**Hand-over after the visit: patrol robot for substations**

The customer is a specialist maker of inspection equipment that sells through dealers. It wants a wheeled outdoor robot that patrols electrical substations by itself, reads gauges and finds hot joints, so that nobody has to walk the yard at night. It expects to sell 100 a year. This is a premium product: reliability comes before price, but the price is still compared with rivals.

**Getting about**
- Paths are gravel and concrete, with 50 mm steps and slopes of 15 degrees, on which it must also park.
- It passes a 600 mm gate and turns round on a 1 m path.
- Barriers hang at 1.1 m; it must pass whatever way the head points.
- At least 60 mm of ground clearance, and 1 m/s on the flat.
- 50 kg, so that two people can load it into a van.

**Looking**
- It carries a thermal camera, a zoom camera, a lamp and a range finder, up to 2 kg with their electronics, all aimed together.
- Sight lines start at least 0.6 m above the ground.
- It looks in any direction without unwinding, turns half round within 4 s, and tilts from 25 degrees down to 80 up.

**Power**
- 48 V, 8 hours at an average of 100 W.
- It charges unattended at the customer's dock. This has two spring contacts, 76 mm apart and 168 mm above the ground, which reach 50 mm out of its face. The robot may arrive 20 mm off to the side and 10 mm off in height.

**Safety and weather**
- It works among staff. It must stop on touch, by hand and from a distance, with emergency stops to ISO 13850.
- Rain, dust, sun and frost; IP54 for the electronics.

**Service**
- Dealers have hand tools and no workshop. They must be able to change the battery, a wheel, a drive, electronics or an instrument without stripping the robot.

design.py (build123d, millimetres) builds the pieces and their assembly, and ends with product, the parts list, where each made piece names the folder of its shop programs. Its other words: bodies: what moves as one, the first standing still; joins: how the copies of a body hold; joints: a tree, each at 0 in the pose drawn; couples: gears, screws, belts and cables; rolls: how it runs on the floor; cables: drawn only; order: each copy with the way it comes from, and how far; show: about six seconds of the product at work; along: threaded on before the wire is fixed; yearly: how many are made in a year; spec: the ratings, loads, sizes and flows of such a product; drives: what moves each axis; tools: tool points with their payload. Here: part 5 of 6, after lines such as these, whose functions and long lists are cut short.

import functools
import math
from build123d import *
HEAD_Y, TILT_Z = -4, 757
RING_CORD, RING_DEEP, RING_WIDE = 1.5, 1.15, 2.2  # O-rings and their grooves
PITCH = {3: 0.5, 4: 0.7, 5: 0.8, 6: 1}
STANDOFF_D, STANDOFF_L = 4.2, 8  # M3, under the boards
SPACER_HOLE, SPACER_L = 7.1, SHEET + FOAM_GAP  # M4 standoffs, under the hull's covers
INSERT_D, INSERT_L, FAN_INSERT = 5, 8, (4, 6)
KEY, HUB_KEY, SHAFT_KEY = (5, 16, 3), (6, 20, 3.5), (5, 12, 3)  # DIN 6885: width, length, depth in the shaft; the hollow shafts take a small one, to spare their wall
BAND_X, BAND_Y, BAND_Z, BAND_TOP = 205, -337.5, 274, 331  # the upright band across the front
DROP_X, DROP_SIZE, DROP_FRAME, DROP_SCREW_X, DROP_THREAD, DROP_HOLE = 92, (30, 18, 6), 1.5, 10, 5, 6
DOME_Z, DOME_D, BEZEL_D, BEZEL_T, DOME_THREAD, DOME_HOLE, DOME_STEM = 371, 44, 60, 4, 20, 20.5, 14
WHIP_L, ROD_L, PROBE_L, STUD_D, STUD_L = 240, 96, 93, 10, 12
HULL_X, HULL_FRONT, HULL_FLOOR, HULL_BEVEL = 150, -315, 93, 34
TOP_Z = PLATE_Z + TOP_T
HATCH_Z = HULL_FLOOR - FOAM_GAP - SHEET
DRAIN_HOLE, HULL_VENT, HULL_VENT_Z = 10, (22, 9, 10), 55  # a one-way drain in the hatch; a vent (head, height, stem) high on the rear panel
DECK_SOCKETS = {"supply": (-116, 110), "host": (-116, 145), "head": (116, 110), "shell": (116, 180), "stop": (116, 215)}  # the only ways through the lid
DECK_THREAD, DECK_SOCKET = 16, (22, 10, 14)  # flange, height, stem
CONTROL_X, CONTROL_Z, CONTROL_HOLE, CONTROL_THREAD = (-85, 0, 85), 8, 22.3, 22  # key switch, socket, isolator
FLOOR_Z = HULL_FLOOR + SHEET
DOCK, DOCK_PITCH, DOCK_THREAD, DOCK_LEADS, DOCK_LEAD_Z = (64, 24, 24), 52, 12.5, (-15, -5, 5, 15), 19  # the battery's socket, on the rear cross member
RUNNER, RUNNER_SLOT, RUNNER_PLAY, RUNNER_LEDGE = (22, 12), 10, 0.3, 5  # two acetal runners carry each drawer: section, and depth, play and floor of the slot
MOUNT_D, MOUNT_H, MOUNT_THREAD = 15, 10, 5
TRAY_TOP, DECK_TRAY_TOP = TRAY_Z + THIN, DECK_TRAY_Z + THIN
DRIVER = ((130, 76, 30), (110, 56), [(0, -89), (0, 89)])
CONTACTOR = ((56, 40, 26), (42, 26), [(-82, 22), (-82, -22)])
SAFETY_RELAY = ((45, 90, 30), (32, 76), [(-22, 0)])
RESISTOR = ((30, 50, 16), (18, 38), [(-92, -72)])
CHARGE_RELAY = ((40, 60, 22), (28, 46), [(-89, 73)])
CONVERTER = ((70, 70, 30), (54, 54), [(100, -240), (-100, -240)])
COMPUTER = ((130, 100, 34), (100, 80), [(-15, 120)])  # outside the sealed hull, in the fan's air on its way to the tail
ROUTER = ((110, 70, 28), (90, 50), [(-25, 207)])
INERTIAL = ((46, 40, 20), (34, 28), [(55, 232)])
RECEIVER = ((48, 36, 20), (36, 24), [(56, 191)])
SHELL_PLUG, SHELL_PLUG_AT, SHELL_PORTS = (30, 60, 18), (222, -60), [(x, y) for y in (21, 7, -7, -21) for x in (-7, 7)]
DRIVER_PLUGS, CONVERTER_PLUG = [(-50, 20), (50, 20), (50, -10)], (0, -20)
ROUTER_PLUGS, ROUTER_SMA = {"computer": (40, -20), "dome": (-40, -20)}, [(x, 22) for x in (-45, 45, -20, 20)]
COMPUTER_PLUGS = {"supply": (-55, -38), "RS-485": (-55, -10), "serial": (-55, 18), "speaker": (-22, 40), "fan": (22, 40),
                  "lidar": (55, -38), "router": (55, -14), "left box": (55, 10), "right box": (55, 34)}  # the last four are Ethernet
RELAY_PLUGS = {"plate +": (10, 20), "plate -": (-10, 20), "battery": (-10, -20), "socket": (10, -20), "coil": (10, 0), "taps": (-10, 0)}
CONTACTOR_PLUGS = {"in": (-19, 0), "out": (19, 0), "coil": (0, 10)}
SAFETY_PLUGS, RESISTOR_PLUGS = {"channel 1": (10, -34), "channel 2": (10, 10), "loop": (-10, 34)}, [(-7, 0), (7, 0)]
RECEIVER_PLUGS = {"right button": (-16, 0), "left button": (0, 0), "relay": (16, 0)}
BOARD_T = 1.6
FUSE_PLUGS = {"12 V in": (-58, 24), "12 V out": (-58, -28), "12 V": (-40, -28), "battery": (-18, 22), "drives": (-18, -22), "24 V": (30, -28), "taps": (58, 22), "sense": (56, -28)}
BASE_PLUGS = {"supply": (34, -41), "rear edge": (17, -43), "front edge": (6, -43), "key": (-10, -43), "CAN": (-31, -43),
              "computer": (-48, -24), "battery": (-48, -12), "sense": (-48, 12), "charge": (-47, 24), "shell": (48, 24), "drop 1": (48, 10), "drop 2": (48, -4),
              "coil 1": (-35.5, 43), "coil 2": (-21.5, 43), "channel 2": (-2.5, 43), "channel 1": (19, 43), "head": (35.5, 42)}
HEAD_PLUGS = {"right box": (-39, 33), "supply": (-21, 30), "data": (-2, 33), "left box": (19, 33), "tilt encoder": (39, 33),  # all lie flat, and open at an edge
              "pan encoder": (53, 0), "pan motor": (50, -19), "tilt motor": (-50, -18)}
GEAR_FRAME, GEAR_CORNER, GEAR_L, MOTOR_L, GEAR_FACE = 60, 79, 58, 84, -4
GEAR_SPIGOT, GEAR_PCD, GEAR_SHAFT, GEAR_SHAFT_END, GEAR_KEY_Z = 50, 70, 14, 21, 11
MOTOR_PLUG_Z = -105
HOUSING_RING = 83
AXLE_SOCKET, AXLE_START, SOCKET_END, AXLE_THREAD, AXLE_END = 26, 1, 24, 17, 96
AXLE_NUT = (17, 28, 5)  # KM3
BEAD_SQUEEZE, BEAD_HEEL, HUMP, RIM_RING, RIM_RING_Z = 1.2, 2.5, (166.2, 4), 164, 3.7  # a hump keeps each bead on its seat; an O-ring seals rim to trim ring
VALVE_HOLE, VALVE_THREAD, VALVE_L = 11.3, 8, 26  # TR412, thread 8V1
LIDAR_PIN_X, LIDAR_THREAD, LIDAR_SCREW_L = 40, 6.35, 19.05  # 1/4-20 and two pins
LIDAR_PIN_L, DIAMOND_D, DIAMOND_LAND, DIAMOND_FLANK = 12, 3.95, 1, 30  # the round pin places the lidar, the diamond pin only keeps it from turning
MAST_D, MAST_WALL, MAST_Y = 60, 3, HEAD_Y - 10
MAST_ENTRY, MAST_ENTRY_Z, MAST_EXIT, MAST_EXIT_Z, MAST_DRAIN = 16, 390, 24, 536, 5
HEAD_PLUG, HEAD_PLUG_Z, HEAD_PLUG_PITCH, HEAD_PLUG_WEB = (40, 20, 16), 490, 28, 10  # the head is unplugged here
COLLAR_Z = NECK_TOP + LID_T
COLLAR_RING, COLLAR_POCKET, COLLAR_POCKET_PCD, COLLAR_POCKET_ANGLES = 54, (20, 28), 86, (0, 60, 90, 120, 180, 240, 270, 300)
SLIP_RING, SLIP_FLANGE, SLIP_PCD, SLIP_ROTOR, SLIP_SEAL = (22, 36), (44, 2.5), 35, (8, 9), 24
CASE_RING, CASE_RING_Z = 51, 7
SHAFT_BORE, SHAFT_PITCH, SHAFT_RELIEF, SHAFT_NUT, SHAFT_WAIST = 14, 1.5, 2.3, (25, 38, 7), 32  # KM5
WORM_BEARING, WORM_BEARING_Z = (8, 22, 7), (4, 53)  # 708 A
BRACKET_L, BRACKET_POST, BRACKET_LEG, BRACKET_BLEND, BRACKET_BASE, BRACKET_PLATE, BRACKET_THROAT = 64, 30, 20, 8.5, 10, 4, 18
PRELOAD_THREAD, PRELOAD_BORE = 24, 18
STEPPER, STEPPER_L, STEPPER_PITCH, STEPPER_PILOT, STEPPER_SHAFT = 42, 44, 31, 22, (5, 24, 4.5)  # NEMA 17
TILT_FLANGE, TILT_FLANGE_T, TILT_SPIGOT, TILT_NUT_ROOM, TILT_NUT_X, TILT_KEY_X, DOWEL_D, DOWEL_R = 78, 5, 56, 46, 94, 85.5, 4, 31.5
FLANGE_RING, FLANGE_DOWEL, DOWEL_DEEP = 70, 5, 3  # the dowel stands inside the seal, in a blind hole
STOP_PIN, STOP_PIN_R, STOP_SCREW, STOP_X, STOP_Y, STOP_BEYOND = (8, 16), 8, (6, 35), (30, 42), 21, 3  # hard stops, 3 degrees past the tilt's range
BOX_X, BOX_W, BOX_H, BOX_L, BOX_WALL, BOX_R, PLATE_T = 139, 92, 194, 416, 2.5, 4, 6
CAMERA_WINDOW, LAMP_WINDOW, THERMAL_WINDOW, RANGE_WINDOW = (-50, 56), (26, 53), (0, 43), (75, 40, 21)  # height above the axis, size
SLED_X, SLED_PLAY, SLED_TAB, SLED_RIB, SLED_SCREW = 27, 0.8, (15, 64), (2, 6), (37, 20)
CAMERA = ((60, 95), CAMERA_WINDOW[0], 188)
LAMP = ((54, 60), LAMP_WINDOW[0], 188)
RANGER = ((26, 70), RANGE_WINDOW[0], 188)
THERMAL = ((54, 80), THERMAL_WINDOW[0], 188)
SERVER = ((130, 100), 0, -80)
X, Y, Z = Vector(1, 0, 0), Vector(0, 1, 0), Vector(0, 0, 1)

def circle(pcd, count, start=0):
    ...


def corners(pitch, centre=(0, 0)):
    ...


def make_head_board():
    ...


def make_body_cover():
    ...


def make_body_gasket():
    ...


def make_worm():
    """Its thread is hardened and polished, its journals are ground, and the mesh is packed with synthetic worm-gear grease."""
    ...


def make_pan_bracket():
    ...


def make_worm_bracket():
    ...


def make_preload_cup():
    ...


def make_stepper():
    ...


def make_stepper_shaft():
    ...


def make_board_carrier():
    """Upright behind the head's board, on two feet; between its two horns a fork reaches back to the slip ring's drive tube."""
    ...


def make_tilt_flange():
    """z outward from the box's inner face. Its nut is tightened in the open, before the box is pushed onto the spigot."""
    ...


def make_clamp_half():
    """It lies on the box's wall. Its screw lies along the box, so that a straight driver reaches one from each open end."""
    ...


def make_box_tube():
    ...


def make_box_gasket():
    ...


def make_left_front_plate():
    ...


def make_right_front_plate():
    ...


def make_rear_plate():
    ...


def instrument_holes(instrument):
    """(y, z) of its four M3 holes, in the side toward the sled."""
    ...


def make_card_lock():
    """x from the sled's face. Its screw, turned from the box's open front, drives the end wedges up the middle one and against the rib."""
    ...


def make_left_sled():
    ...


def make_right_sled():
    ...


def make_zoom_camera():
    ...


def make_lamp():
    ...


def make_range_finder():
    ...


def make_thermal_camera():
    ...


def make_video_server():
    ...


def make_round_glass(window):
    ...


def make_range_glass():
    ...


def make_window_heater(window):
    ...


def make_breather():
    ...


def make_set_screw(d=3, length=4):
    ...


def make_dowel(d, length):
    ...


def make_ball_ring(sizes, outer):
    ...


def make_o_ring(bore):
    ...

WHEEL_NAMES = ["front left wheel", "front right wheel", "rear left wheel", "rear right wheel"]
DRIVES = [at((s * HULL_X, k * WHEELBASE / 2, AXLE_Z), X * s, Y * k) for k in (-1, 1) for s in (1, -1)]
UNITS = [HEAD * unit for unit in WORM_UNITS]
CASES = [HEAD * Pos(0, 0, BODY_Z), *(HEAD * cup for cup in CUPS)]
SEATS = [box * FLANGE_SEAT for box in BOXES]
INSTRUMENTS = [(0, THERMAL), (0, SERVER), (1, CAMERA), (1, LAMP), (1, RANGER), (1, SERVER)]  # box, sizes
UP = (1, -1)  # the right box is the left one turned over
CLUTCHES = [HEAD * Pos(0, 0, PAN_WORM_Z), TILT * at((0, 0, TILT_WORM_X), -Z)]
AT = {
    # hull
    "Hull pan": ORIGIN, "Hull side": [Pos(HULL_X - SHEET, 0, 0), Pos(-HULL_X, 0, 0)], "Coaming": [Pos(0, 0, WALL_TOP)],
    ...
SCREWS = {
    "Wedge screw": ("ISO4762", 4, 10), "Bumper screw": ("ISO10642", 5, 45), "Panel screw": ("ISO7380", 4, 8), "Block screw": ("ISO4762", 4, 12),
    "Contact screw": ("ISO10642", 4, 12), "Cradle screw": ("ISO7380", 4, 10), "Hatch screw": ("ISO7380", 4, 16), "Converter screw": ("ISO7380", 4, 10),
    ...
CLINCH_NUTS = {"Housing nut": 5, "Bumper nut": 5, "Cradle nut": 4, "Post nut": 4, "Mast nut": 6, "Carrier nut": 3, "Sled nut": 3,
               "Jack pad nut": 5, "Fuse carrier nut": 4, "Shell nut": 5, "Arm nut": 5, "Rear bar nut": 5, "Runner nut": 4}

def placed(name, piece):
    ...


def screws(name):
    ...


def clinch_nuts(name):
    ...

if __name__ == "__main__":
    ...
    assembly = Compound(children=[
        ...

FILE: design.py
        *placed("Pan bracket", make_pan_bracket()),  # Pan bracket
        *placed("Worm bracket", make_worm_bracket()),  # Worm bracket
        *placed("Worm", make_worm()),  # Worm
        *placed("Worm bearing inner", make_ball_ring(WORM_BEARING, False)),  # Worm bearing inner
        *placed("Worm bearing outer", make_ball_ring(WORM_BEARING, True)),  # Worm bearing outer
        *placed("Preload cup", make_preload_cup()),  # Preload cup
        *placed("Stepper", make_stepper()),  # Stepper
        *placed("Stepper shaft", make_stepper_shaft()),  # Stepper shaft
        *placed("Set screw", make_set_screw()),  # Set screw
        *screws("Stepper screw"),  # Stepper screw
        *screws("Pan bracket bolt"),  # Pan bracket bolt
        *screws("Tilt bracket bolt"),  # Tilt bracket bolt
        *placed("Board carrier", make_board_carrier()),  # Board carrier
        *clinch_nuts("Carrier nut"),  # Carrier nut
        *screws("Carrier screw"),  # Carrier screw
        *placed("Head board", make_head_board()),  # Head board
        *placed("Body gasket", make_body_gasket()),  # Body gasket
        *placed("Body cover", make_body_cover()),  # Body cover
        *screws("Cover screw"),  # Cover screw
        *placed("Tilt flange", make_tilt_flange()),  # Tilt flange
        *placed("Flange O-ring", make_o_ring(FLANGE_RING)),  # Flange O-ring
        *placed("Flange dowel", make_dowel(DOWEL_D, FLANGE_DOWEL)),  # Flange dowel
        *placed("Clamp half", make_clamp_half()),  # Clamp half
        *screws("Clamp screw"),  # Clamp screw
        *placed("Box tube", make_box_tube()),  # Box tube
        *placed("Breather", make_breather()),  # Breather
        *placed("Box gasket", make_box_gasket()),  # Box gasket
        *placed("Left front plate", make_left_front_plate()),  # Left front plate
        *placed("Right front plate", make_right_front_plate()),  # Right front plate
        *placed("Rear plate", make_rear_plate()),  # Rear plate
        *screws("Plate screw"),  # Plate screw
        *placed("Thermal window", make_round_glass(THERMAL_WINDOW)),  # Thermal window
        *placed("Camera window", make_round_glass(CAMERA_WINDOW)),  # Camera window
        *placed("Lamp window", make_round_glass(LAMP_WINDOW)),  # Lamp window
        *placed("Range finder window", make_range_glass()),  # Range finder window
        *placed("Thermal window heater", make_window_heater(THERMAL_WINDOW)),  # Thermal window heater
        *placed("Camera window heater", make_window_heater(CAMERA_WINDOW)),  # Camera window heater
        *placed("Left sled", make_left_sled()),  # Left sled
        *placed("Right sled", make_right_sled()),  # Right sled
        *clinch_nuts("Sled nut"),  # Sled nut
        *screws("Sled screw"),  # Sled screw
        *placed("Card lock", make_card_lock()),  # Card lock
        *placed("Thermal camera", make_thermal_camera()),  # Thermal camera
        *placed("Zoom camera", make_zoom_camera()),  # Zoom camera
        *placed("Lamp", make_lamp()),  # Lamp
        *placed("Range finder", make_range_finder()),  # Range finder
        *placed("Video server", make_video_server()),  # Video server
        *screws("Instrument screw"),  # Instrument screw
    ])


# ================================================================ pieces
WHITE, BLACK, BLUE = "#f0f0f0 paint", "#18181a paint", "#2b4a8b paint"
AL, AL_SHEET, AL_PROFILE = "aluminium 6061-T6", "aluminium 5052-H32", "aluminium 6063-T6"
SPONGE = ("foam", "black rubber")  # closed-cell EPDM
MADE = {
    "Shell": ("ABS", WHITE), "Undertray": ("ABS", WHITE), "Nut plate": (AL, "aluminium"), "Dome bezel": (AL, BLACK), "Sensor gasket": ("rubber EPDM", "black rubber"),
    "Hull pan": (AL_SHEET, WHITE), "Hull side": (AL_SHEET, WHITE), "Coaming": (AL_SHEET, WHITE), "Top plate": (AL_SHEET, "aluminium"),
    "Top gasket": SPONGE, "Battery hatch": (AL_SHEET, WHITE), "Hatch gasket": SPONGE,
    "Wedge cover": ("PA12", BLUE), "Bumper bar": ("aluminium 7075-T6", BLACK), "Bumper bracket": (AL, BLACK), "Rear panel": (AL_SHEET, WHITE),
    "Panel gasket": SPONGE, "Charging block": ("acetal (POM)", "black plastic"), "Charging plate": ("copper", "nickel"),
    "Battery tray": (AL_SHEET, "aluminium"), "Battery pad": SPONGE, "Cross member": (AL, WHITE),
    "Electronics tray": (AL_SHEET, "aluminium"), "Fuse board": ("FR4", "green"), "Base board": ("FR4", "green"), "Head board": ("FR4", "green"),
    "Bearing housing": (AL, "aluminium"), "Axle": ("alloy steel 42CrMo4", "zinc steel"), "Axle spacer": ("stainless steel 303", "stainless steel"),
    "Wheel hub": (AL, "aluminium"), "Rim": (AL_SHEET, BLACK), "Trim ring": (AL, "polished aluminium"), "Hub cap": ("PA12", "#3c3c40 paint"),
    "Lidar bracket": (AL, BLACK), "Lidar post": (AL_SHEET, "aluminium"),
    "Mast tube": (AL, "aluminium"), "Mast foot": (AL, "aluminium"), "Mast flange": (AL, "aluminium"),
    "Neck cover": ("PA12", WHITE), "Neck front": ("PA12", WHITE), "Neck lid": (AL, WHITE), "Collar": (AL, "polished aluminium"),
    "Centre frame": (AL, WHITE), "Body cover": (AL, WHITE), "Body gasket": ("silicone", "white rubber"),
    "Pan case": (AL, "aluminium"), "Bearing cup": (AL, "aluminium"), "Pan shaft": ("stainless steel 303", "stainless steel"),
    "Tilt shaft": ("stainless steel 303", "stainless steel"), "Drive tube": (AL, "aluminium"), "Worm": ("alloy steel 42CrMo4", "steel"),
    "Clutch hub": ("stainless steel 303", "stainless steel"), "Worm bracket": (AL, "aluminium"), "Preload cup": ("brass C360", "brass"), "Board carrier": (AL_SHEET, "aluminium"),
    "Tilt flange": (AL, "aluminium"), "Clamp half": (AL, "aluminium"), "Box tube": (AL_PROFILE, WHITE), "Box gasket": ("silicone", "white rubber"),
    "Left front plate": (AL, WHITE), "Right front plate": (AL, WHITE), "Rear plate": (AL, WHITE), "Left sled": (AL_SHEET, "aluminium"), "Right sled": (AL_SHEET, "aluminium"),
    "Pan bracket": (AL, "aluminium"), "Mast rib": (AL, "aluminium"), "Shell bracket": (AL_SHEET, "aluminium"), "Tail cover": ("ABS", WHITE),
    "Fuse carrier": (AL_SHEET, "aluminium"), "Hatch catch": (AL, "aluminium"), "Rear bar": (AL, BLACK), "Bumper arm": (AL_SHEET, BLACK),
    "Deck tray": (AL_SHEET, "aluminium"), "Tray runner": ("acetal (POM)", "black plastic"), "Deck runner": ("acetal (POM)", "black plastic"),
}


def thread(male, d, start, end, pitch=None):
    return {"male": male, "d": d, "pitch": pitch or PITCH[d], "from": list(start), "to": list(end)}


def tapped(d, points, z0, z1, pitch=None):
    return [thread(False, d, (x, y, z0), (x, y, z1), pitch) for x, y in points]


def stud(d, length, pitch, z=0):
    return [thread(True, d, (0, 0, z), (0, 0, z - length), pitch)]


def bought(name, material, finish, grams, threads=None):
    return {"bought": name, "material": material, "finish": finish, "grams": grams, **({"threads": threads} if threads else {})}


def bought_module(name, module, grams, finish="dark grey paint"):
    return bought(name, "aluminium", finish, grams, tapped(4, corners(module[1]), 0, 8))


def bought_instrument(name, sizes, grams):
    holes = [thread(False, 3, (SLED_X, y - sizes[1], z - sizes[2]), (SLED_X - 6, y - sizes[1], z - sizes[2])) for y, z in instrument_holes(sizes)]
    return bought(name, "aluminium", BLACK, grams, holes)


GEARMOTOR = "brushless motor with planetary gearbox, 60 mm, 48 V 150 W, 40:1, 75 rpm, 15 N m, with 24 V spring brake of 0.3 N m and 1000-line encoder"
STEPPER_NAME = "stepper motor NEMA 17, 42 x 44, D shaft 5, 2 A, 0.52 N m, with socket"
THRUST_NAME = "angular contact ball bearing 708 A, 8 x 22 x 7, 30 degrees"
SLIP_NAME = "capsule slip ring 22 mm, 18 ways, 2 A a way, with Ethernet"
SONAR_NAME = "ultrasonic sensor 40 kHz, 24 V, bonded in a snap-in sleeve for a 20 mm hole"
TAPER_NAME = "taper roller bearing 32005, 25 x 47 x 15"
ENCODER_NAME = "absolute magnetic ring encoder, bore 25, 17 bit, 5 V"
BOUGHT = {
    **{name: {"bought": f"{kind} M{d}x{length}", "finish": "stainless steel"} for name, (kind, d, length) in SCREWS.items()},
    **{name: {"bought": f"CLINCH M{d}"} for name, d in CLINCH_NUTS.items()},
    "Wedge insert": {"bought": f"INSERT M4x{INSERT_L}"}, "Neck insert": {"bought": f"INSERT M4x{INSERT_L}"}, "Fan insert": {"bought": f"INSERT M3x{FAN_INSERT[1]}"},
    "Runner insert": {"bought": f"INSERT M4x{RUNNER_LEDGE}"}, "Standoff": {"bought": f"STANDOFF M3x{STANDOFF_L}"}, "Set screw": {"bought": "ISO4026 M3x4"}, "Rotor screw": {"bought": "ISO4026 M3x3"},
    "Antenna nut": {"bought": "ISO4035 M10x1", "finish": "stainless steel"},
    "Lidar pin": {"bought": "ISO2338 4x12"}, "Mast pin": {"bought": "ISO2338 4x12"}, "Flange dowel": {"bought": f"ISO2338 4x{FLANGE_DOWEL}"}, "Stop pin": {"bought": "ISO2338 {}x{}".format(*STOP_PIN)},
    "Diamond pin": bought(f"diamond locating pin {DOWEL_D} x {LIDAR_PIN_L}, shank m6, head {DIAMOND_D} with lands of {DIAMOND_LAND}, hardened", "stainless steel 440C", "stainless steel", 1),
    "Stop screw": {"bought": "ISO4026 M{}x{}".format(*STOP_SCREW), "finish": "stainless steel"},
    **{name + " standoff": {"bought": f"STANDOFF M4x{SPACER_L}"} for name in ("Top", "Hatch", "Panel")}, "Catch standoff": {"bought": f"STANDOFF M4x{FLOOR_Z - HATCH_Z}"},
    **{name + " O-ring": {"bought": f"ORING {bore}x{RING_CORD}"}
       for name, bore in (("Housing", HOUSING_RING), ("Collar", COLLAR_RING), ("Slip ring", SLIP_SEAL), ("Case", CASE_RING), ("Flange", FLANGE_RING), ("Rim", RIM_RING))},
    "Cone spacer": bought("spacer ring 25 x 30 x 3, ground", "steel C45", "steel", 5), "Tilt shim": bought("shim ring DIN 988 25 x 35 x 0.5", "spring steel", "steel", 2),
    "Tolerance ring": {**bought("tolerance ring 34 x 36 x 10, torque limiting, slips at 12 to 18 N m", "stainless spring steel 301", "stainless steel", 4), "flexible": True},
    "Wheel bearing inner": {"bought": "BEARING 6004"}, "Wheel bearing outer": {"bought": "BEARING 6004"},
    "Worm bearing inner": bought(THRUST_NAME, "bearing steel 100Cr6", "ground steel", 5), "Worm bearing outer": bought(THRUST_NAME, "bearing steel 100Cr6", "ground steel", 7),
    "Worm wheel": bought("throated worm wheel, module 1, 60 teeth, right hand, face 10, for a worm of 16, finish-bored 36 H7", "phosphor bronze", "bronze", 160),
    "Head bearing cone": bought(TAPER_NAME, "bearing steel 100Cr6", "ground steel", 75), "Head bearing cup": bought(TAPER_NAME, "bearing steel 100Cr6", "ground steel", 35),
    "Wheel seal": bought("rotary shaft seal 30 x 42 x 7, type AS", "rubber NBR", "black rubber", 8),
    "Head seal": bought("rotary shaft seal 35 x 47 x 7, type AS", "rubber NBR", "black rubber", 9),
    "Wheel circlip": {**bought("bore circlip DIN 472 42 x 1.75", "spring steel", "blackened steel", 5), "flexible": True},
    "Axle shim": bought("shim ring 20 x 26 x 1", "spring steel", "steel", 2),
    "Gearmotor key": bought("parallel key DIN 6885 A 5 x 5 x 16", "steel C45", "steel", 3), "Shaft key": bought("parallel key DIN 6885 A 5 x 5 x 12", "steel C45", "steel", 2),
    "Hub key": bought("parallel key DIN 6885 A 6 x 6 x 20", "steel C45", "steel", 5),
    "Axle nut": bought("lock nut KM3, M17 x 1", "steel C45", "zinc steel", 13, tapped(AXLE_THREAD, [(0, 0)], 0, AXLE_NUT[2], 1)),
    "Shaft nut": bought("lock nut KM5, M25 x 1.5", "steel C45", "zinc steel", 25, tapped(SHAFT_NUT[0], [(0, 0)], 0, SHAFT_NUT[2], SHAFT_PITCH)),
    "Control nut": bought("hex lock nut M22x1, 26 across flats, 2.5 high", "brass", "nickel", 4, tapped(CONTROL_THREAD, [(0, 0)], 0, 2.5, 1)),
    "Dome nut": bought("hex lock nut M20x1.5, 24 across flats, 3 high", "brass", "nickel", 5, tapped(DOME_THREAD, [(0, 0)], 0, 3, 1.5)),
    "Lidar screw": bought("socket cap screw 1/4-20 x 3/4", "stainless steel 304", "stainless steel", 7, stud(LIDAR_THREAD, LIDAR_SCREW_L, 1.27)),

    "Gearmotor": bought(GEARMOTOR, "steel", "dark grey paint", 1650, tapped(5, circle(GEAR_PCD, 4, 45), GEAR_FACE, GEAR_FACE - 10)),
    "Gearmotor shaft": bought(GEARMOTOR, "steel", "ground steel", 50),
    "Stepper": bought(STEPPER_NAME, "laminated steel", "black paint", 320, tapped(3, corners((STEPPER_PITCH,) * 2), 0, -4.5)),
    "Stepper shaft": bought(STEPPER_NAME, "stainless steel 303", "ground steel", 9),
    "Encoder ring": bought(ENCODER_NAME, "stainless steel 430", "steel", 35), "Encoder reader": bought(ENCODER_NAME, "aluminium", "black paint", 15),
    "Slip ring": bought(SLIP_NAME, "ABS", "black plastic", 30), "Slip ring rotor": bought(SLIP_NAME, "ABS", "brass", 10),
    "Tyre": bought("tubeless pneumatic tyre 296 x 94 for a 6.5 inch rim, V tread", "rubber NR", "#242426 rubber", 1100),
    "Valve": bought("snap-in tyre valve TR412", "rubber EPDM", "black rubber", 7, stud(VALVE_THREAD, 8, 0.8, 8 - VALVE_L)),
    "Valve elbow": bought("valve extension 90 degrees with swivel nut, 8V1", "brass", "nickel", 14, tapped(VALVE_THREAD, [(0, 0)], 6 - VALVE_L, -VALVE_L, 0.8)),
    "Switch strip": bought("safety edge 21 x 15 with end caps, 24 V, normally closed", "rubber EPDM", "#2e2e30 rubber", 150),
    "Rear switch strip": bought("safety edge 21 x 15 with end caps, 386 long, 24 V, normally closed", "rubber EPDM", "#2e2e30 rubber", 110),
    "Flank switch strip": bought("safety edge 21 x 15 with end caps, 550 long, for bonding, 24 V, normally closed", "rubber EPDM", "#2e2e30 rubber", 155),
    "Deck socket": bought("panel feed-through M16x1.5 with coded M12 socket, 8 poles, 6 A, IP67", "brass", "nickel", 18, stud(DECK_THREAD, DECK_SOCKET[2], 1.5)),
    **{name: bought("hex lock nut M16x1.5, 19 across flats, 3 high", "brass", "nickel", 3, tapped(DECK_THREAD, [(0, 0)], 0, 3, 1.5)) for name in ("Deck socket nut", "Vent nut")},
    "Hull vent": bought("membrane vent M16x1.5, 2 l/min at 1 kPa, with relief valve that opens at 4 kPa, IP67", "PA6", "black plastic", 5, stud(DECK_THREAD, HULL_VENT[2], 1.5)),
    "Drain valve": bought("push-in duckbill drain valve for a 10 mm hole", "silicone", "black rubber", 1),
    "Head plug": bought("surface socket M12, 17 poles, 1.5 A, angled, IP67", "PA6", "black plastic", 22),
    "Mast spacer": bought("spacer ring 6.4 x 12 x 2", "stainless steel 304", "stainless steel", 1),
    "Jack pad": bought("rubber foot 30 x 8 with steel washer", "rubber NR", "black rubber", 8),
    "Catch screw": bought("shoulder screw 5 x 6, M4, 12.9", "alloy steel 12.9", "zinc steel", 3.4, stud(4, 6, 0.7, -2)), "Catch washer": {"bought": "DIN137 M5"},
    "Thumb screw": bought("knurled thumb screw DIN 464 M4x6, with locking patch", "stainless steel 303", "stainless steel", 8, stud(4, 6, 0.7)),
    "Card lock": bought("three-piece wedge lock 5.7 x 96, expands to 6.9, 500 N, for bonding", "aluminium", "black paint", 11),
    "Hatch grip": bought("flat strap handle 140 x 20, pitch 120, steel-cored", "PVC", "black plastic", 20),
    "Battery socket": bought("floating blade socket, 60 V, 2 x 50 A, 2 x 15 A and 3 signal contacts, with leads", "PA6", "black plastic", 45),
    "Cable bush": bought("push-in cable bush 8 x 3.6 x 10", "rubber EPDM", "black rubber", 1),
    "Mast bush": bought("push-in cable bush 16 x 13 x 10", "rubber EPDM", "black rubber", 1),
    "Cable sleeve": bought("cable sleeve 8 x 3.6 x 32", "rubber EPDM", "black rubber", 2), "Rear cable sleeve": bought("cable sleeve 8 x 3.6 x 8", "rubber EPDM", "black rubber", 0.5),
    "Rubber mount": bought("rubber mount 15 x 10, M4 stud and M4 socket", "rubber NR", "black rubber", 6, stud(4, 10, 0.7) + tapped(4, [(0, 0)], MOUNT_H, MOUNT_H - MOUNT_THREAD)),
    "Battery": bought("lithium iron phosphate battery pack 48 V 20 Ah, with 30 A fuse, blade plug for load, charge and data, "
                      "and a management board that reports charge, current and temperature by CAN", "ABS", "#20304a plastic", 8000),
    "Converter 24 V": bought_module("DC converter 48 V to 24 V, 5 A, constant-current limit", CONVERTER, 230, "aluminium"),
    "Converter 12 V": bought_module("DC converter 48 V to 12 V, 8 A, constant-current limit", CONVERTER, 230, "aluminium"),
    "Motor driver": bought_module("dual brushless motor driver 48 V, 2 x 10 A, CAN, with forward and reverse enable, and brake outputs with their own 24 V input and a release input", DRIVER, 380),
    "Computer": bought_module("sealed computer 12 V 25 W, IP65, with four Ethernet ports (two powered), RS-485, serial port, 3 W speaker amplifier and fan output", COMPUTER, 550),
    "Contactor": bought_module("contactor 60 V DC 50 A with mirror contact, coil 24 V 2 W", CONTACTOR, 130, "black plastic"),
    "Safety relay": bought_module("two-channel safety relay 24 V 2 W, four separate safety contacts of 6 A, with cross-fault detection and monitored reset", SAFETY_RELAY, 150, "yellow plastic"),
    "Precharge resistor": bought_module("wirewound resistor 47 ohm 50 W in an aluminium case", RESISTOR, 35, "aluminium"),
    "Radio stop receiver": bought_module("radio emergency-stop receiver 24 V 1 W, two safety contacts, inner antenna, IP65", RECEIVER, 70, "yellow plastic"),
    "Charge relay": bought_module("charge relay 60 V DC 15 A, coil 24 V 1 W, with 15 A fuse and a blocking diode at each of two inlets", CHARGE_RELAY, 80, "black plastic"),
    "Router": bought_module("radio router 12 V 6 W, 4G and Wi-Fi, two Ethernet ports that take and pass on its supply, IP65", ROUTER, 220),
    "Inertial unit": bought_module("inertial unit 5 V, serial, IP67", INERTIAL, 50, "#b02020 paint"),
    "Shell plug": bought("sensor distribution plug, 8 ports, 24 V and RS-485, IP67", "PA6", "black plastic", 50),
    "Stop button": bought("sealed emergency stop switch M22, mushroom head 40, 2 NC, IP67", "PA6", "red plastic", 45, stud(CONTROL_THREAD, 14, 1)),
    "Key switch": bought("key switch 22 mm, reset - run - brake release, spring return from both sides, 24 V 3 A, IP67", "PA6", "black plastic", 45, stud(CONTROL_THREAD, 14, 1)),
    "Charging socket": bought("charging socket 22 mm with cap, 2 poles, 60 V 10 A", "brass", "nickel", 30, stud(CONTROL_THREAD, 14, 1)),
    "Isolator": bought("two-pole battery isolator switch 22 mm, 60 V 50 A, IP67", "PA6", "black plastic", 70, stud(CONTROL_THREAD, 14, 1)),
    "Lidar": bought("lidar 103 x 72, 12 V 8 W, Ethernet", "aluminium", "#101012 paint", 830, tapped(LIDAR_THREAD, [(0, 0)], 0, 9, 1.27)),
    "Sonar": bought(SONAR_NAME, "aluminium", WHITE, 6), "Sonar sleeve": bought(SONAR_NAME, "silicone", "#f0f0f0 rubber", 2),
    "Drop sensor": bought("infrared drop sensor 24 V, RS-485", "PC", "black plastic", 6, tapped(3, [(s * DROP_SCREW_X, 0) for s in (-1, 1)], 0, DROP_THREAD)),
    "Dome camera": bought("wide-angle dome camera 44 mm, M20 stem, 12 V 2 W", "PC", "#c8cacc plastic", 45, stud(DOME_THREAD, DOME_STEM, 1.5, BEZEL_T - 2)),
    "Whip antenna": bought("4G whip antenna, stud mounted", "ABS", "black plastic", 45, stud(STUD_D, STUD_L, 1)),
    "Rod antenna": bought("Wi-Fi rod antenna, stud mounted", "ABS", "black plastic", 18, stud(STUD_D, STUD_L, 1)),
    "Weather probe": bought("air temperature and humidity probe, 24 V, RS-485", "stainless steel 304", "stainless steel", 45, stud(STUD_D, STUD_L, 1)),
    "Fan": bought("axial fan 50 x 50 x 15, 12 V 2 W, 25 m3/h, IP55", "PBT-GF30", "black plastic", 28), "Air filter": bought("air filter mat 50 x 50 x 5", "foam", "dark grey plastic", 1),
    "Fan guard": bought("fan guard 50 x 50, stamped", "stainless steel 304", "stainless steel", 9),
    "Speaker": bought("weatherproof film loudspeaker 40 mm, 8 ohm, 2 W", "steel", "black paint", 12),
    "Thermal camera": bought_instrument("thermal camera 640 x 512, 12 V 3 W", THERMAL, 320), "Zoom camera": bought_instrument("zoom block camera 30x, 12 V 5 W", CAMERA, 300),
    "Lamp": bought_instrument("LED spot lamp 12 V 8 W", LAMP, 150), "Range finder": bought_instrument("laser range finder 12 V 2 W", RANGER, 90),
    "Video server": bought_instrument("video server and supply module, 24 V to 12 V, 4 W", SERVER, 350),
    "Thermal window": bought("germanium window 47 x 3", "glass", "#08080a glass", 28),
    "Camera window": bought("coated glass window 60 x 3", "glass", "#08080a glass", 21),
    "Lamp window": bought("coated glass window 57 x 3", "glass", "#08080a glass", 19), "Range finder window": bought("filter glass window 44 x 25 x 3", "glass", "#08080a glass", 8),
    "Thermal window heater": bought("foil ring heater 47 mm, 12 V 2 W, self-limiting", "PET", "black plastic", 1),
    "Camera window heater": bought("foil ring heater 60 mm, 12 V 2 W, self-limiting", "PET", "black plastic", 1),
    "Breather": bought("membrane vent 8 mm, for bonding", "PA6", "black plastic", 1),
}
PIECES = {**{name: {"folder": name.lower().replace(" ", "_"), "material": material, "finish": finish} for name, (material, finish) in MADE.items()}, **BOUGHT}
PRELOAD_Z = WORM_BEARING_Z[1] + WORM_BEARING[2]
PIECES["Pan bracket"]["threads"] = PIECES["Worm bracket"]["threads"] = tapped(PRELOAD_THREAD, [(0, 0)], BRACKET_L, PRELOAD_Z - 0.5, 1)
PIECES["Preload cup"]["threads"] = stud(PRELOAD_THREAD, PRELOAD_Z - BRACKET_L, 1)


def every(*names):
    return [f"{name}-{k + 1}" for name in names for k in range(len(AT[name]))]


def part(k, of, *names):
    """The copies of these pieces that belong to the k-th of several like units."""
    return [copy for name in names for copy in every(name)[k * len(AT[name]) // of:(k + 1) * len(AT[name]) // of]]


def some(name, *numbers):
    return [f"{name}-{n}" for n in numbers]


def join(kind, these, those):
    """Each of these with its share of those."""
    return [[a, those[k * len(those) // len(these)], kind] for k, a in enumerate(these)]


# ================================================================ bodies and joins
WHEEL_PIECES = ["Axle", "Gearmotor shaft", "Gearmotor key", "Wheel bearing inner", "Axle spacer", "Axle shim", "Hub key", "Wheel hub", "Axle nut",
                "Rim", "Rim O-ring", "Valve", "Valve elbow", "Tyre", "Trim ring", "Trim screw", "Wheel screw", "Hub cap"]
WORM_PIECES = ["Worm", "Worm bearing inner", "Stepper shaft", "Set screw"]
BODIES = {
    "chassis": [],
    **{name: part(k, 4, *WHEEL_PIECES) for k, name in enumerate(WHEEL_NAMES)},
    "pan body": every("Centre frame", "Pan case", "Bearing cup", "Case screw", "Cup screw", "Head seal", "Head bearing cup", "Encoder reader", "Pan bracket", "Worm bracket",
                      "Worm bearing outer", "Preload cup", "Stepper", "Stepper screw", "Pan bracket bolt", "Tilt bracket bolt",
                      "Case O-ring", "Stop screw", "Board carrier", "Carrier nut", "Carrier screw",
                      "Head board", "Body gasket", "Body cover", "Cover screw", "Slip ring rotor", "Drive tube", "Rotor screw") + part(2, 3, "Standoff", "Board screw"),
    "sensor boxes": every("Tilt shaft", "Tilt flange", "Flange dowel", "Clamp half", "Clamp screw", "Box tube", "Breather", "Box gasket", "Left front plate",
                          "Right front plate", "Rear plate", "Plate screw", "Thermal window", "Camera window", "Lamp window", "Range finder window",
                          "Thermal window heater", "Camera window heater", "Left sled", "Right sled", "Sled nut", "Sled screw", "Thermal camera", "Zoom camera",
                          "Lamp", "Range finder", "Video server", "Instrument screw", "Flange O-ring", "Tilt shim", "Stop pin", "Cone spacer", "Card lock")
    + part(1, 2, "Worm wheel", "Clutch hub", "Tolerance ring", "Head bearing cone", "Shaft nut", "Encoder ring") + some("Shaft key", 3, 4, 5),
    "pan worm": part(0, 2, *WORM_PIECES), "tilt worm": part(1, 2, *WORM_PIECES),
}
HULL_SIDES = every("Hull side")
JOINS = [
    *join("weld", HULL_SIDES + every("Coaming"), every("Hull pan")), *join("weld", every("Mast foot", "Mast flange"), every("Mast tube")),  # TIG; the hull's seams all round
    *[[piece, side, "weld"] for piece in every("Coaming", "Cross member") for side in HULL_SIDES],
    *[[rib, piece, "weld"] for rib in every("Mast rib") for piece in every("Mast tube", "Mast foot")],
    *join("press", every("Housing nut"), HULL_SIDES * 2), *join("press", every("Arm nut"), HULL_SIDES), *join("press", every("Rear bar nut"), every("Bumper arm")),
    *join("press", every("Top standoff", "Mast nut"), every("Coaming")),
    *join("press", every("Mast pin"), every("Mast flange")), *join("press", every("Mast bush"), every("Mast tube")),
    *join("press", every("Shell nut"), every("Shell bracket")), *join("press", every("Fuse carrier nut"), every("Fuse carrier")),
    *join("press", every("Hatch standoff", "Panel standoff", "Catch standoff", "Bumper nut", "Jack pad nut"), every("Hull pan")), *join("press", every("Cradle nut"), every("Battery tray")),
    *join("press", every("Cable bush"), every("Hull pan", "Rear panel", "Rear panel", "Hull pan")), *join("press", every("Cable sleeve", "Rear cable sleeve"), ["Bumper bracket-1", "Rear bar-1"]),
    *join("press", every("Drain valve"), every("Battery hatch")), *join("press", every("Post nut", "Runner nut"), every("Top plate")), *join("press", every("Carrier nut"), every("Board carrier")),
    *join("press", every("Sled nut"), every("Left sled", "Right sled")), *join("press", every("Standoff"), every("Fuse carrier", "Electronics tray", "Board carrier")),
    *join("press", every("Runner insert"), every("Tray runner", "Deck runner")),
    *join("press", every("Wedge insert"), every("Wedge cover")), *join("press", every("Neck insert", "Fan insert"), every("Neck front")),  # knurled, set in hot
    *join("glue", every("Shell bracket", "Nut plate", "Shell plug", "Flank switch strip"), every("Shell")), *join("glue", every("Shell bracket"), every("Undertray")),
    *join("glue", every("Switch strip", "Rear switch strip"), every("Bumper bar", "Rear bar")),
    *join("glue", every("Battery pad"), every("Battery tray", "Battery tray", "Cross member")),
    *join("glue", every("Speaker"), every("Neck cover")),
    *join("snap", every("Air filter"), every("Neck front")),  # the soft mat is tucked in behind a sill
    *join("press", every("Sonar sleeve"), every("Shell") * 3 + every("Tail cover") * 2),  # a bead holds it too, as it does the valves
    *join("press", every("Lidar pin", "Diamond pin"), every("Lidar bracket")),
    *join("press", every("Wheel bearing inner"), every("Axle")), *join("press", every("Wheel bearing outer"), every("Bearing housing")),
    *join("press", every("Wheel seal"), every("Bearing housing")), *join("snap", every("Wheel circlip"), every("Bearing housing")),
    *join("press", every("Tyre"), every("Rim")),  # 2 bar of air hold its beads against the rim's flange and the trim ring
    *join("press", every("Valve"), every("Rim")), *join("snap", every("Hub cap"), every("Trim ring")),
    *join("press", every("Head seal"), every("Pan case", "Bearing cup")), *join("press", every("Head bearing cup"), every("Pan case", "Pan case", "Bearing cup")),
    *[pair for kind in ("press", "glue") for pair in join(kind, every("Encoder reader"), every("Pan case") + some("Bearing cup", 1))],  # with retaining compound
    *join("press", every("Stop pin"), every("Tilt shaft")),
    *join("press", every("Tolerance ring"), every("Clutch hub")), *join("press", every("Worm wheel"), every("Tolerance ring")),  # they slip at 12 to 18 N m
    # screwed on with thread locker, like the axle nuts, preload cups and set screws
    *join("glue", every("Shaft nut"), every("Pan shaft", "Tilt shaft")),
    *join("press", every("Worm bearing inner"), every("Worm")), *join("press", every("Worm bearing outer"), every("Pan bracket", "Worm bracket")),
    *join("clamp", every("Clamp half"), every("Tilt flange")),
    *join("glue", every("Card lock"), every("Left sled", "Right sled")),  # set, they wedge the sled between the ribs of its box
    *join("press", every("Flange dowel"), every("Tilt flange")), *join("glue", every("Breather"), every("Box tube")),
    *join("glue", every("Thermal window"), every("Left front plate")), *join("glue", every("Camera window", "Lamp window", "Range finder window"), every("Right front plate")),
    *join("glue", every("Thermal window heater", "Camera window heater"), every("Thermal window", "Camera window")),
]


# ================================================================ order of assembly
def axis_of(place):
    return (place * Pos(0, 0, 1)).position - place.position


def listed(vector):
    return [round(v, 4) + 0 for v in vector]


def place_of(copy):
    name, _, number = copy.rpartition("-")
    return AT[name][int(number) - 1]


def put(copies, travel, way=1):
    """Steps for copies that come along their own z (or against it), or from a given way."""
    steps = {}
    for copy in copies:
        steps.setdefault(tuple(listed(way if isinstance(way, Vector) else axis_of(place_of(copy)) * way)), []).append(copy)
    return [{"put": names, "from": list(start), "travel": travel} for start, names in steps.items()]


def fasten(copies):
    return put(copies, SCREWS.get(copies[0].rpartition("-")[0], (0, 0, 10))[2] + 6)


def first(copies):
    return [{"put": copies}]


def aside(name, *steps):
    return [{"group": name, "steps": [step for several in steps for step in several]}]


def bring(name, *moves):
    return [{"put": ["@" + name], **({"path": [listed(m) for m in moves]} if len(moves) > 1 else {"from": listed(moves[0].normalized()), "travel": moves[0].length})}]


def turn_in(copies, short, way, long):
    """Steps for copies that come from one side and go the last stretch along their own z."""
    return [{"put": [copy], "path": [listed(axis_of(place_of(copy)) * short), listed(way(place_of(copy).position) * long)]} for copy in copies]


def outward(point):
    return X * math.copysign(1, point.X)


def side_steps(k, name):
    nuts = part(k, 4, "Housing nut") + part(k + 2, 4, "Housing nut") + part(k, 2, "Arm nut")
    return [*aside(name, first(HULL_SIDES[k:k + 1]), put(nuts, 30)), *bring(name, axis_of(DRIVES[k]) * 40)]


def drive_steps(k):
    own, out, name = lambda *names: part(k, 4, *names), axis_of(DRIVES[k]), WHEEL_NAMES[k]
    rings = list(zip(own("Wheel bearing inner"), own("Wheel bearing outer")))
    return [*aside(name + " motor", first(own("Gearmotor", "Gearmotor shaft")), put(own("Gearmotor key"), 10)),
            *aside(name + " axle", first(own("Axle")), put(rings[0], 75), put(own("Axle spacer"), 60), put(rings[1], 55), put(own("Axle shim"), 40), put(own("Hub key"), 10)),
            *aside(name + " drive", first(own("Bearing housing")), bring(name + " axle", out * 80), put(own("Wheel circlip"), 40), put(own("Wheel seal"), 40, out),
                   bring(name + " motor", out * -30), fasten(own("Gearmotor screw")), put(own("Wheel hub"), 40), put(own("Axle nut"), 12), put(own("Housing O-ring"), 155, -1)),
            *bring(name + " drive", out * 180), *fasten(own("Housing screw"))]


def wheel_steps(k):
    own, out, name = lambda *names: part(k, 4, *names), axis_of(DRIVES[k]), WHEEL_NAMES[k]
    return [*aside(name, first(own("Rim")), put(own("Valve"), 35),
                   [{"put": own("Valve elbow"), "path": [listed(axis_of(AT["Valve"][k]) * -6.5), listed(out * -80)]}], put(own("Tyre"), 90),
                   aside(name + " ring", first(own("Trim ring")), put(own("Rim O-ring"), 10)), bring(name + " ring", out * 25), fasten(own("Trim screw"))),
            *bring(name, out * 100), *fasten(own("Wheel screw")), *put(own("Hub cap"), 25)]


def worm_steps(k, name):
    own, out = lambda *names: part(k, 2, *names), axis_of(UNITS[k])
    rings = list(zip(own("Worm bearing inner"), own("Worm bearing outer")))
    return [*aside(name + " shaft", first(own("Worm")), put(rings[0], 15, -1), put(rings[1], 10)),
            *aside(name, first(every(("Pan bracket", "Worm bracket")[k])), bring(name + " shaft", out * 65), put(own("Preload cup"), 10), put(own("Stepper", "Stepper shaft"), 30, -1),
                   fasten(own("Stepper screw")), put(own("Set screw"), 20)),
            *bring(name, Y * 60), *fasten(every(("Pan", "Tilt")[k] + " bracket bolt"))]


def taper(n):
    return some("Head bearing cone", n) + some("Head bearing cup", n)


def cup_steps(k, name):
    reader = put(some("Encoder reader", 2), 10) if k == 0 else []
    return [*aside(name, first(some("Bearing cup", k + 1)), put(taper(k + 3), 20), reader, put(some("Head seal", k + 2), 12, -1), put(some("Case O-ring", k + 2), 35)),
            *bring(name, axis_of(CASES[k + 1]) * -65), *fasten(part(k, 2, "Cup screw"))]


def box_steps(k, side, windows, instruments):
    own, out, name = lambda *names: part(k, 2, *names), axis_of(SEATS[k]), side.lower()
    screws_of = [copy for n, (box, _) in enumerate(INSTRUMENTS) if box == k for copy in part(n, len(INSTRUMENTS), "Instrument screw")]
    return [*aside(name + " flange", first(own("Tilt flange")), put(own("Flange dowel"), 20), put(own("Flange O-ring"), 20)),
            *bring(name + " flange", out * 30), *put(some("Shaft nut", k + 3), 20),
            *aside(name + " box", first(own("Box tube")), [{"put": own("Breather"), "path": [listed(-out * 20), listed(Y * 220)]}]), *bring(name + " box", out * 50),
            *put(own("Clamp half")[:1], 220, Y), *put(own("Clamp half")[1:], 220, -Y), *put(own("Clamp screw"), 230),
            *aside(name + " sled", first(every(side + " sled")), put(own("Sled nut"), 6), put(own("Card lock"), 10, out), put(instruments + own("Video server"), 20, -out), fasten(screws_of),
                   put(own("Rear plate"), 10), fasten(own("Sled screw"))),
            *put(part(k + 2, 4, "Box gasket"), 10), *bring(name + " sled", Y * 420), *fasten(part(k + 2, 4, "Plate screw")),
            *aside(name + " front", first(every(side + " front plate")), put(every(*windows), 10, -1), put(every(windows[0] + " heater"), 10, -1)),
            *put(part(k, 4, "Box gasket"), 10), *bring(name + " front", -Y * 20), *fasten(part(k, 4, "Plate screw"))]


ORDER = [
    *first(every("Hull pan")), *put(every("Bumper nut", "Jack pad nut"), 6), *put(every("Hatch standoff", "Panel standoff", "Catch standoff"), 10, -1),
    *side_steps(0, "left side"), *put(every("Cross member"), 10, -X), *side_steps(1, "right side"),
    *aside("coaming", first(every("Coaming")), put(every("Top standoff"), 8, -1), put(every("Mast nut"), 8)), *bring("coaming", Z * 15),
    *put(every("Jack pad"), 10), *fasten(every("Jack pad screw")), *put(part(1, 2, "Sensor gasket"), 10), *put(part(1, 2, "Drop sensor"), 10),
    *turn_in(part(1, 2, "Drop sensor screw") + some("Cable bush", 4), 60, lambda point: Z - outward(point) / 10, 180),
    *[{"put": every("Battery socket"), "path": [listed(-Y * 10), listed(Z * 110)]}], *turn_in(every("Socket screw"), 41, lambda point: Z, 110),
    *aside("wedge", first(every("Wedge cover")), put(every("Wedge insert"), 12)), *bring("wedge", -Y * 20), *fasten(every("Wedge screw")),
    *put(every("Bumper bracket"), 40), *put(every("Bumper bar"), 40, -Y), *fasten(every("Bumper screw")), *put(every("Cable sleeve"), 40),
    *put(every("Switch strip"), 50, -Y),
    *turn_in(some("Cable bush", 1), 40, lambda point: Z, 190),
    *[{"put": every(name), "path": [listed(X * -s * 15), listed(Z * 230)]} for s, name in ((1, "Converter 24 V"), (-1, "Converter 12 V"))], *fasten(every("Converter screw")),
    *[step for k in range(4) for step in drive_steps(k)],
    *[step for k in range(2) for step in aside(f"bumper arm {k + 1}", first(part(k, 2, "Bumper arm")), put(part(k, 2, "Rear bar nut"), 10)) + bring(f"bumper arm {k + 1}", Y * 60)],
    *fasten(every("Arm screw")), *put(every("Rear bar"), 20, Y), *fasten(every("Rear bar screw")), *put(every("Rear cable sleeve"), 12), *put(every("Rear switch strip"), 30, Y),
    *put(part(1, 2, "Battery pad"), 130), *turn_in(every("Rubber mount"), 15, lambda point: Z - outward(point) / 3, 90),
    *[step for k in range(4) for step in aside(f"runner {k + 1}", first(every("Tray runner", "Deck runner")[k:k + 1]), put(part(k, 4, "Runner insert"), 15))],
    *[step for k, s in enumerate((1, -1)) for step in bring(f"runner {k + 1}", Z * 5, (Z - X * s / 3) * 90)], *turn_in(every("Mount screw"), 20, lambda point: Z - outward(point) / 3, 60),
    *aside("fuses", first(every("Fuse carrier")), put(every("Fuse carrier nut"), 125), put(part(0, 3, "Standoff"), 12, -1), put(every("Fuse board"), 30), fasten(part(0, 3, "Board screw"))),
    *bring("fuses", Z * 220), *fasten(every("Fuse carrier screw")),
    *aside("mast", first(every("Mast tube")), put(every("Mast foot"), 20, -1), [step for rib in every("Mast rib") for step in put([rib], 285)], put(every("Mast flange"), 20),
           put(every("Mast pin"), 15), put(every("Mast bush"), 15), put(every("Head plug"), 20), fasten(every("Head plug screw"))),
    *aside("lidar", first(every("Lidar bracket")), put(every("Lidar pin", "Diamond pin"), 30), put(every("Lidar"), 30), put(every("Lidar screw"), 40),
           put(every("Lidar post"), 20, -1), fasten(every("Lidar bracket screw"))),
    *aside("top plate", first(every("Top plate")), put(every("Post nut", "Runner nut"), 8), put(every("Deck socket"), 20), put(every("Deck socket nut"), 15),
           bring("runner 3", Z * 10), bring("runner 4", Z * 10), fasten(every("Runner screw")), bring("lidar", Z * 45), fasten(every("Post screw"))),
    *put(every("Top gasket"), 10), *put(every("Mast spacer"), 10), *bring("top plate", Z * 20), *fasten(every("Top screw")),
    *bring("mast", Z * 190), *fasten(every("Mast screw")),
    *aside("undertray", first(every("Undertray")), put(part(0, 2, "Sensor gasket"), 10), put(part(0, 2, "Drop sensor"), 10), fasten(part(0, 2, "Drop sensor screw"))),
    *[step for k in range(4) for step in aside(f"shell bracket {k + 1}", first(part(k, 4, "Shell bracket")), put(part(k, 4, "Shell nut"), 65))],
    *aside("shell", first(every("Shell")), *[put(part(k, 5, "Sonar sleeve", "Sonar"), 20) for k in range(3)], put(every("Dome bezel"), 10), put(every("Dome camera"), 20),
           put(every("Dome nut"), 14), put(every("Whip antenna", "Rod antenna", "Weather probe"), 20), put(every("Antenna nut"), 14),
           put(every("Stop button"), 40), put(some("Control nut", 4, 5), 35), put(every("Nut plate"), 10), put(every("Shell plug"), 120), put(every("Flank switch strip"), 20),
           *[bring(f"shell bracket {k + 1}", -Z * 120) for k in range(4)], bring("undertray", -Z * 80)),
    *bring("shell", Z * 365), *turn_in(every("Shell screw"), 20, outward, 110),
    # both drawers go in through the tail, as they do at a service
    *aside("electronics", first(every("Electronics tray")), put(part(1, 3, "Standoff"), 12, -1),
           put(every("Motor driver", "Contactor", "Safety relay", "Precharge resistor", "Charge relay"), 20),
           fasten(every("Module screw")), put(every("Base board"), 40), fasten(part(1, 3, "Board screw"))),
    *aside("deck", first(every("Deck tray")), put(every("Computer", "Router", "Inertial unit", "Radio stop receiver"), 10), fasten(every("Deck module screw"))),
    *bring("electronics", Y * 430), *bring("deck", Y * 230), *turn_in(every("Thumb screw"), 12, lambda point: Y, 180),
    *aside("rear panel", first(every("Rear panel")), put(every("Key switch", "Charging socket", "Isolator", "Hull vent"), 40), put(some("Control nut", 1, 2, 3) + every("Vent nut"), 35),
           put(every("Charging block"), 10), fasten(every("Block screw")), put(every("Charging plate"), 10), fasten(every("Contact screw")), put(some("Cable bush", 2, 3), 15)),
    *put(every("Panel gasket"), 40), *bring("rear panel", Y * 70), *fasten(every("Panel screw")),
    *aside("tail cover", first(every("Tail cover")), *[put(part(k, 5, "Sonar sleeve", "Sonar"), 20) for k in (3, 4)]), *bring("tail cover", Y * 30), *fasten(every("Tail screw")),
    *aside("lid", first(every("Neck lid")), put(every("Slip ring O-ring"), 10), put(every("Slip ring", "Slip ring rotor"), 45), fasten(every("Slip ring screw")),
           put(every("Drive tube"), 15), fasten(every("Rotor screw"))),
    *[step for k, name in enumerate(("pan wheel", "tilt wheel")) for step in aside(
        name, first(part(k, 2, "Clutch hub")), put(part(k, 2, "Tolerance ring"), 15), put(part(k, 2, "Worm wheel"), 15, axis_of(CLUTCHES[k])))],
    *aside("pan case", first(every("Pan case")), put(taper(1), 30), put(taper(2), 25), put(some("Head seal", 1), 12, -1), put(every("Pan shaft"), 85, -1),
           put(some("Encoder ring", 1), 35), put(some("Encoder reader", 1), 40), put(some("Case O-ring", 1), 75)),
    *aside("tilt shaft", first(every("Tilt shaft")), put(every("Stop pin"), 15), put(some("Shaft key", 4), 10), put(some("Encoder ring", 2), 55, X)),
    *aside("head", first(every("Centre frame")), bring("pan case", -Z * 85), fasten(every("Case screw")), turn_in(some("Shaft key", 2), 10, lambda point: Y, 60),
           bring("pan wheel", Z * 25, Y * 90), turn_in(some("Shaft nut", 2), 12, lambda point: Y, 80),
           cup_steps(1, "right cup"), turn_in(every("Tilt shim"), 5, lambda point: Y, 80), bring("tilt wheel", X * 5, Y * 90), bring("tilt shaft", X * 200),
           cup_steps(0, "left cup"), put(every("Stop screw"), 40), put(every("Cone spacer"), 30),
           turn_in(some("Shaft key", 3, 5), SHAFT_KEY[2] + 0.1, outward, 40), worm_steps(0, "pan worm unit"), worm_steps(1, "tilt worm unit"),
           aside("head board", first(every("Board carrier")), put(every("Carrier nut"), 6), put(part(2, 3, "Standoff"), 12, -1), put(every("Head board"), 50),
                 fasten(part(2, 3, "Board screw"))),
           bring("head board", -Y * 40), fasten(every("Carrier screw")), put(some("Shaft key", 1), 10), put(every("Collar"), 40, -1), put(some("Shaft nut", 1), 25),
           put(every("Collar O-ring"), 10, -1), bring("lid", -Z * 125), fasten(every("Collar screw")),
           box_steps(0, "Left", ["Thermal window"], every("Thermal camera")),
           box_steps(1, "Right", ["Camera window", "Lamp window", "Range finder window"], every("Zoom camera", "Lamp", "Range finder")),
           put(every("Body gasket"), 20), put(every("Body cover"), 20), fasten(every("Cover screw"))),
    *bring("head", Z * 80), *turn_in(every("Lid screw"), 20, outward, 260),
    *aside("neck front", first(every("Neck front")), put(every("Neck insert"), 12), put(every("Fan insert"), 10), put(every("Fan"), 25, -1), put(every("Fan guard"), 15),
           fasten(every("Fan screw")), put(every("Air filter"), 60, Y)),
    *aside("neck cover", first(every("Neck cover")), put(every("Speaker"), 15)),
    *bring("neck front", X * 140), *bring("neck cover", Y * 150, X * 200), *put(every("Saddle screw"), 70), *fasten(every("Neck screw")),
    *[step for k in range(4) for step in wheel_steps(k)],
    # the battery goes in last, between the tyres, as it does at a service
    *aside("battery", first(every("Battery tray")), put(every("Cradle nut"), 25), put(every("Battery hatch"), 10, -1), put(every("Hatch grip"), 10), fasten(every("Cradle screw")),
           put(every("Drain valve"), 10), put(part(0, 2, "Battery pad"), 25), put(every("Hatch gasket"), 25), put(every("Battery"), 25)),
    *bring("battery", -Z * 145, -Y * 520), *put(every("Hatch catch"), 15), *put(every("Catch washer"), 15), *put(every("Catch screw"), 25), *fasten(every("Hatch screw")),
]

# ================================================================ cables
LOW_Z, POWER_Z, HIGH_Z = TRAY_TOP + 42, TRAY_TOP + 53, TRAY_TOP + 61  # the levels at which cables cross the electronics tray
SIDE_X, SIDE_Z = HULL_X - 10, TRAY_TOP + 16  # those that pass it run beside it
DECK_RUN_Z, NOSE_RUN_Z = 382, 322  # and the levels under the shell


def cable(d, finish, *points, body="chassis"):
    """A cable along straight runs with rounded corners. A name among the points hands it on to that body."""
    stops = []
    for p in points:
        if isinstance(p, str):
            body = p
        else:
            stops.append((body, Vector(p)))
    ways = [(b[1] - a[1]).normalized() for a, b in zip(stops, stops[1:])]
    through = [(*stops[0], ways[0])]
    for (owner, corner), before, after in zip(stops[1:], ways, ways[1:]):
        reach = 3.5 * d * math.tan(math.radians(before.get_angle(after)) / 2)
        through += [(owner, corner - before * reach, before), (owner, corner + after * reach, after)]
    through.append((*stops[-1], ways[-1]))
    return {"d": d, "finish": finish + " rubber", "through": [[owner, listed(p), listed(way)] for owner, p, way in through]}


def spot(name, x=0, y=0, z=0, k=0):
    """A point of a copy, in the robot's frame."""
    return (AT[name][k] * Pos(x, y, z)).position


def level(p, z):
    return Vector(Vector(p).X, Vector(p).Y, z)


def arch(d, finish, z, a, b, *via):
    """From one upright plug to another, at the level z."""
    return cable(d, finish, a, *(level(p, z) for p in (a, *via, b)), b)


def riser(d, finish, z, a, y, b, *via):
    """From a plug that lies along y to that place, up to the level z, and down to an upright plug."""
    knee = Vector(a.X, y, a.Z)
    return cable(d, finish, a, knee, *(level(p, z) for p in (knee, *via, b)), b)


def on_top(name, module, plug, k=0, socket=4):
    return spot(name, *plug, module[0][2] + socket, k)


fuse = lambda plug, pole=0: spot("Fuse board", *FUSE_PLUGS[plug], BOARD_T) + X * 3.6 * pole
base = lambda plug: spot("Base board", *BASE_PLUGS[plug], BOARD_T)
head = lambda plug: spot("Head board", *HEAD_PLUGS[plug], BOARD_T + 3.9)
driver = lambda k, plug, shift=(0, 0): on_top("Motor driver", DRIVER, [a + b for a, b in zip(DRIVER_PLUGS[plug], shift)], k, 0)
computer = lambda plug: on_top("Computer", COMPUTER, COMPUTER_PLUGS[plug], socket=6)
contactor = lambda k, plug: on_top("Contactor", CONTACTOR, CONTACTOR_PLUGS[plug], k)
safety = lambda plug: on_top("Safety relay", SAFETY_RELAY, SAFETY_PLUGS[plug])
receiver = lambda plug: on_top("Radio stop receiver", RECEIVER, RECEIVER_PLUGS[plug])
relay = lambda plug: on_top("Charge relay", CHARGE_RELAY, RELAY_PLUGS[plug])
converter = lambda name, x: on_top(name, CONVERTER, (x, CONVERTER_PLUG[1]), socket=0)
battery = lambda lead: spot("Battery socket", DOCK_LEADS[lead], DOCK[1] / 2, DOCK_LEAD_Z)
below = lambda socket: Vector(*DECK_SOCKETS[socket], TOP_Z - DECK_SOCKET[2])
above = lambda socket: Vector(*DECK_SOCKETS[socket], TOP_Z + DECK_SOCKET[1])
router = lambda plug: on_top("Router", ROUTER, ROUTER_PLUGS[plug], socket=2)
port = lambda k: spot("Shell plug", *SHELL_PORTS[k], SHELL_PLUG[2] + 3)
in_head = lambda x, y, z: Vector(x, HEAD_Y + y, z)


def battery_cables(colour, pole):
    """One core, from the battery's socket to the isolator and on to the fuse board."""
    lead, inlet, outlet, plug = battery((pole + 1) // 2), spot("Isolator", -4.5 * pole, 0, -32), spot("Isolator", 0, -9, 3.5 * pole - 23.5), fuse("battery", -pole)
    drop = level(outlet, plug.Z)
    return [cable(5.5, colour, lead, lead + Y * 40, inlet - Y * 30, inlet), cable(5.5, colour, outlet, drop, (plug.X, drop.Y, plug.Z), plug)]


def side_cable(colour, plug, y, z, end):
    """From the fuse board along the hull's side to a converter."""
    a, x = fuse(plug), math.copysign(SIDE_X, end.X)
    return cable(4.5, colour, a, (a.X, y, a.Z), (x, y, a.Z), (x, y, z), (x, -170, z), level(end, z), end)


def bevel_cable(d, colour, place, plug, z, *start):
    """In through the hull's rear bevel, up behind the fuse board and onto the base board."""
    knee = (place * Pos(0, 0, -25)).position
    return cable(d, colour, *start, knee, level(knee, z), level(base(plug), z), base(plug))


def motor_cable(k):
    plug = spot("Gearmotor", GEAR_FRAME / 2 + 7, 0, MOTOR_PLUG_Z, k)
    socket = Vector(plug.X, math.copysign(DRIVER[2][1][1] + DRIVER[0][1] / 2 + 5, plug.Y), TRAY_TOP + 15)
    return cable(8, "orange", plug, level(plug + Y * math.copysign(1, plug.Y), socket.Z), socket)


def sensor_cable(k, y, z, *start):
    """Along the inside of the nose to a port of the shell's plug."""
    x, plug = start[-1].X, port(k)
    return cable(2.5, "grey", *start, (x, y, z), (BAND_X - 12, y, z), level(plug + Y * -200, z), level(plug, z), plug)


def tail_cable(k, z, start):
    """Across the tail and along the left shoulder to a port of the shell's plug."""
    plug = port(k)
    return cable(2.5, "grey", start, level(start, z + 24), (135, 240, z + 24), (plug.X, 225, z), level(plug, z), plug)


def mast_cable(d, colour, start, x, y, z, *via):
    """In at the mast's foot, and up to the back of the head's socket."""
    top = Vector(x, MAST_Y + y, HEAD_PLUG_Z + z)
    return cable(d, colour, start, *(level(p, MAST_ENTRY_Z + z) for p in (start, *via, top)), top, (MAST_D / 2, top.Y, top.Z))


def rotor_cable(colour, x, plug):
    """Up the drive tube, under the tilt shaft and over the board's edge. Its contacts are latched into their plug once it is threaded."""
    low, high = TILT_Z - 19, TILT_Z + 12
    return cable(3.2, colour, in_head(x, 0, COLLAR_Z + SLIP_FLANGE[1] + SLIP_ROTOR[1]), in_head(x, 0, low), in_head(x, -24, low),
                 in_head(x, -24, high), level(head(plug), high), head(plug), body="pan body")

def box_cable(k, side):
    """Through the tilt shaft and along the box's wall; it is long enough to be plugged with the sled drawn out."""
    plug, s, wall, socket = head(side + " box"), UP[k], BOX_X - SLED_X - 3, spot("Video server", 0, 0, -SERVER[0][1] - 3, k)
    return cable(3.2, "black", plug, level(plug, TILT_Z + 25), in_head(s * 6, -14, TILT_Z + 25), in_head(s * 6, 48, TILT_Z + 25), in_head(s * 6, 48, TILT_Z),
                 "sensor boxes", in_head(s * 6, 0, TILT_Z), in_head(s * wall, 0, TILT_Z), (s * wall, socket.Y + 13, TILT_Z), socket + Y * 13, socket, body="pan body")
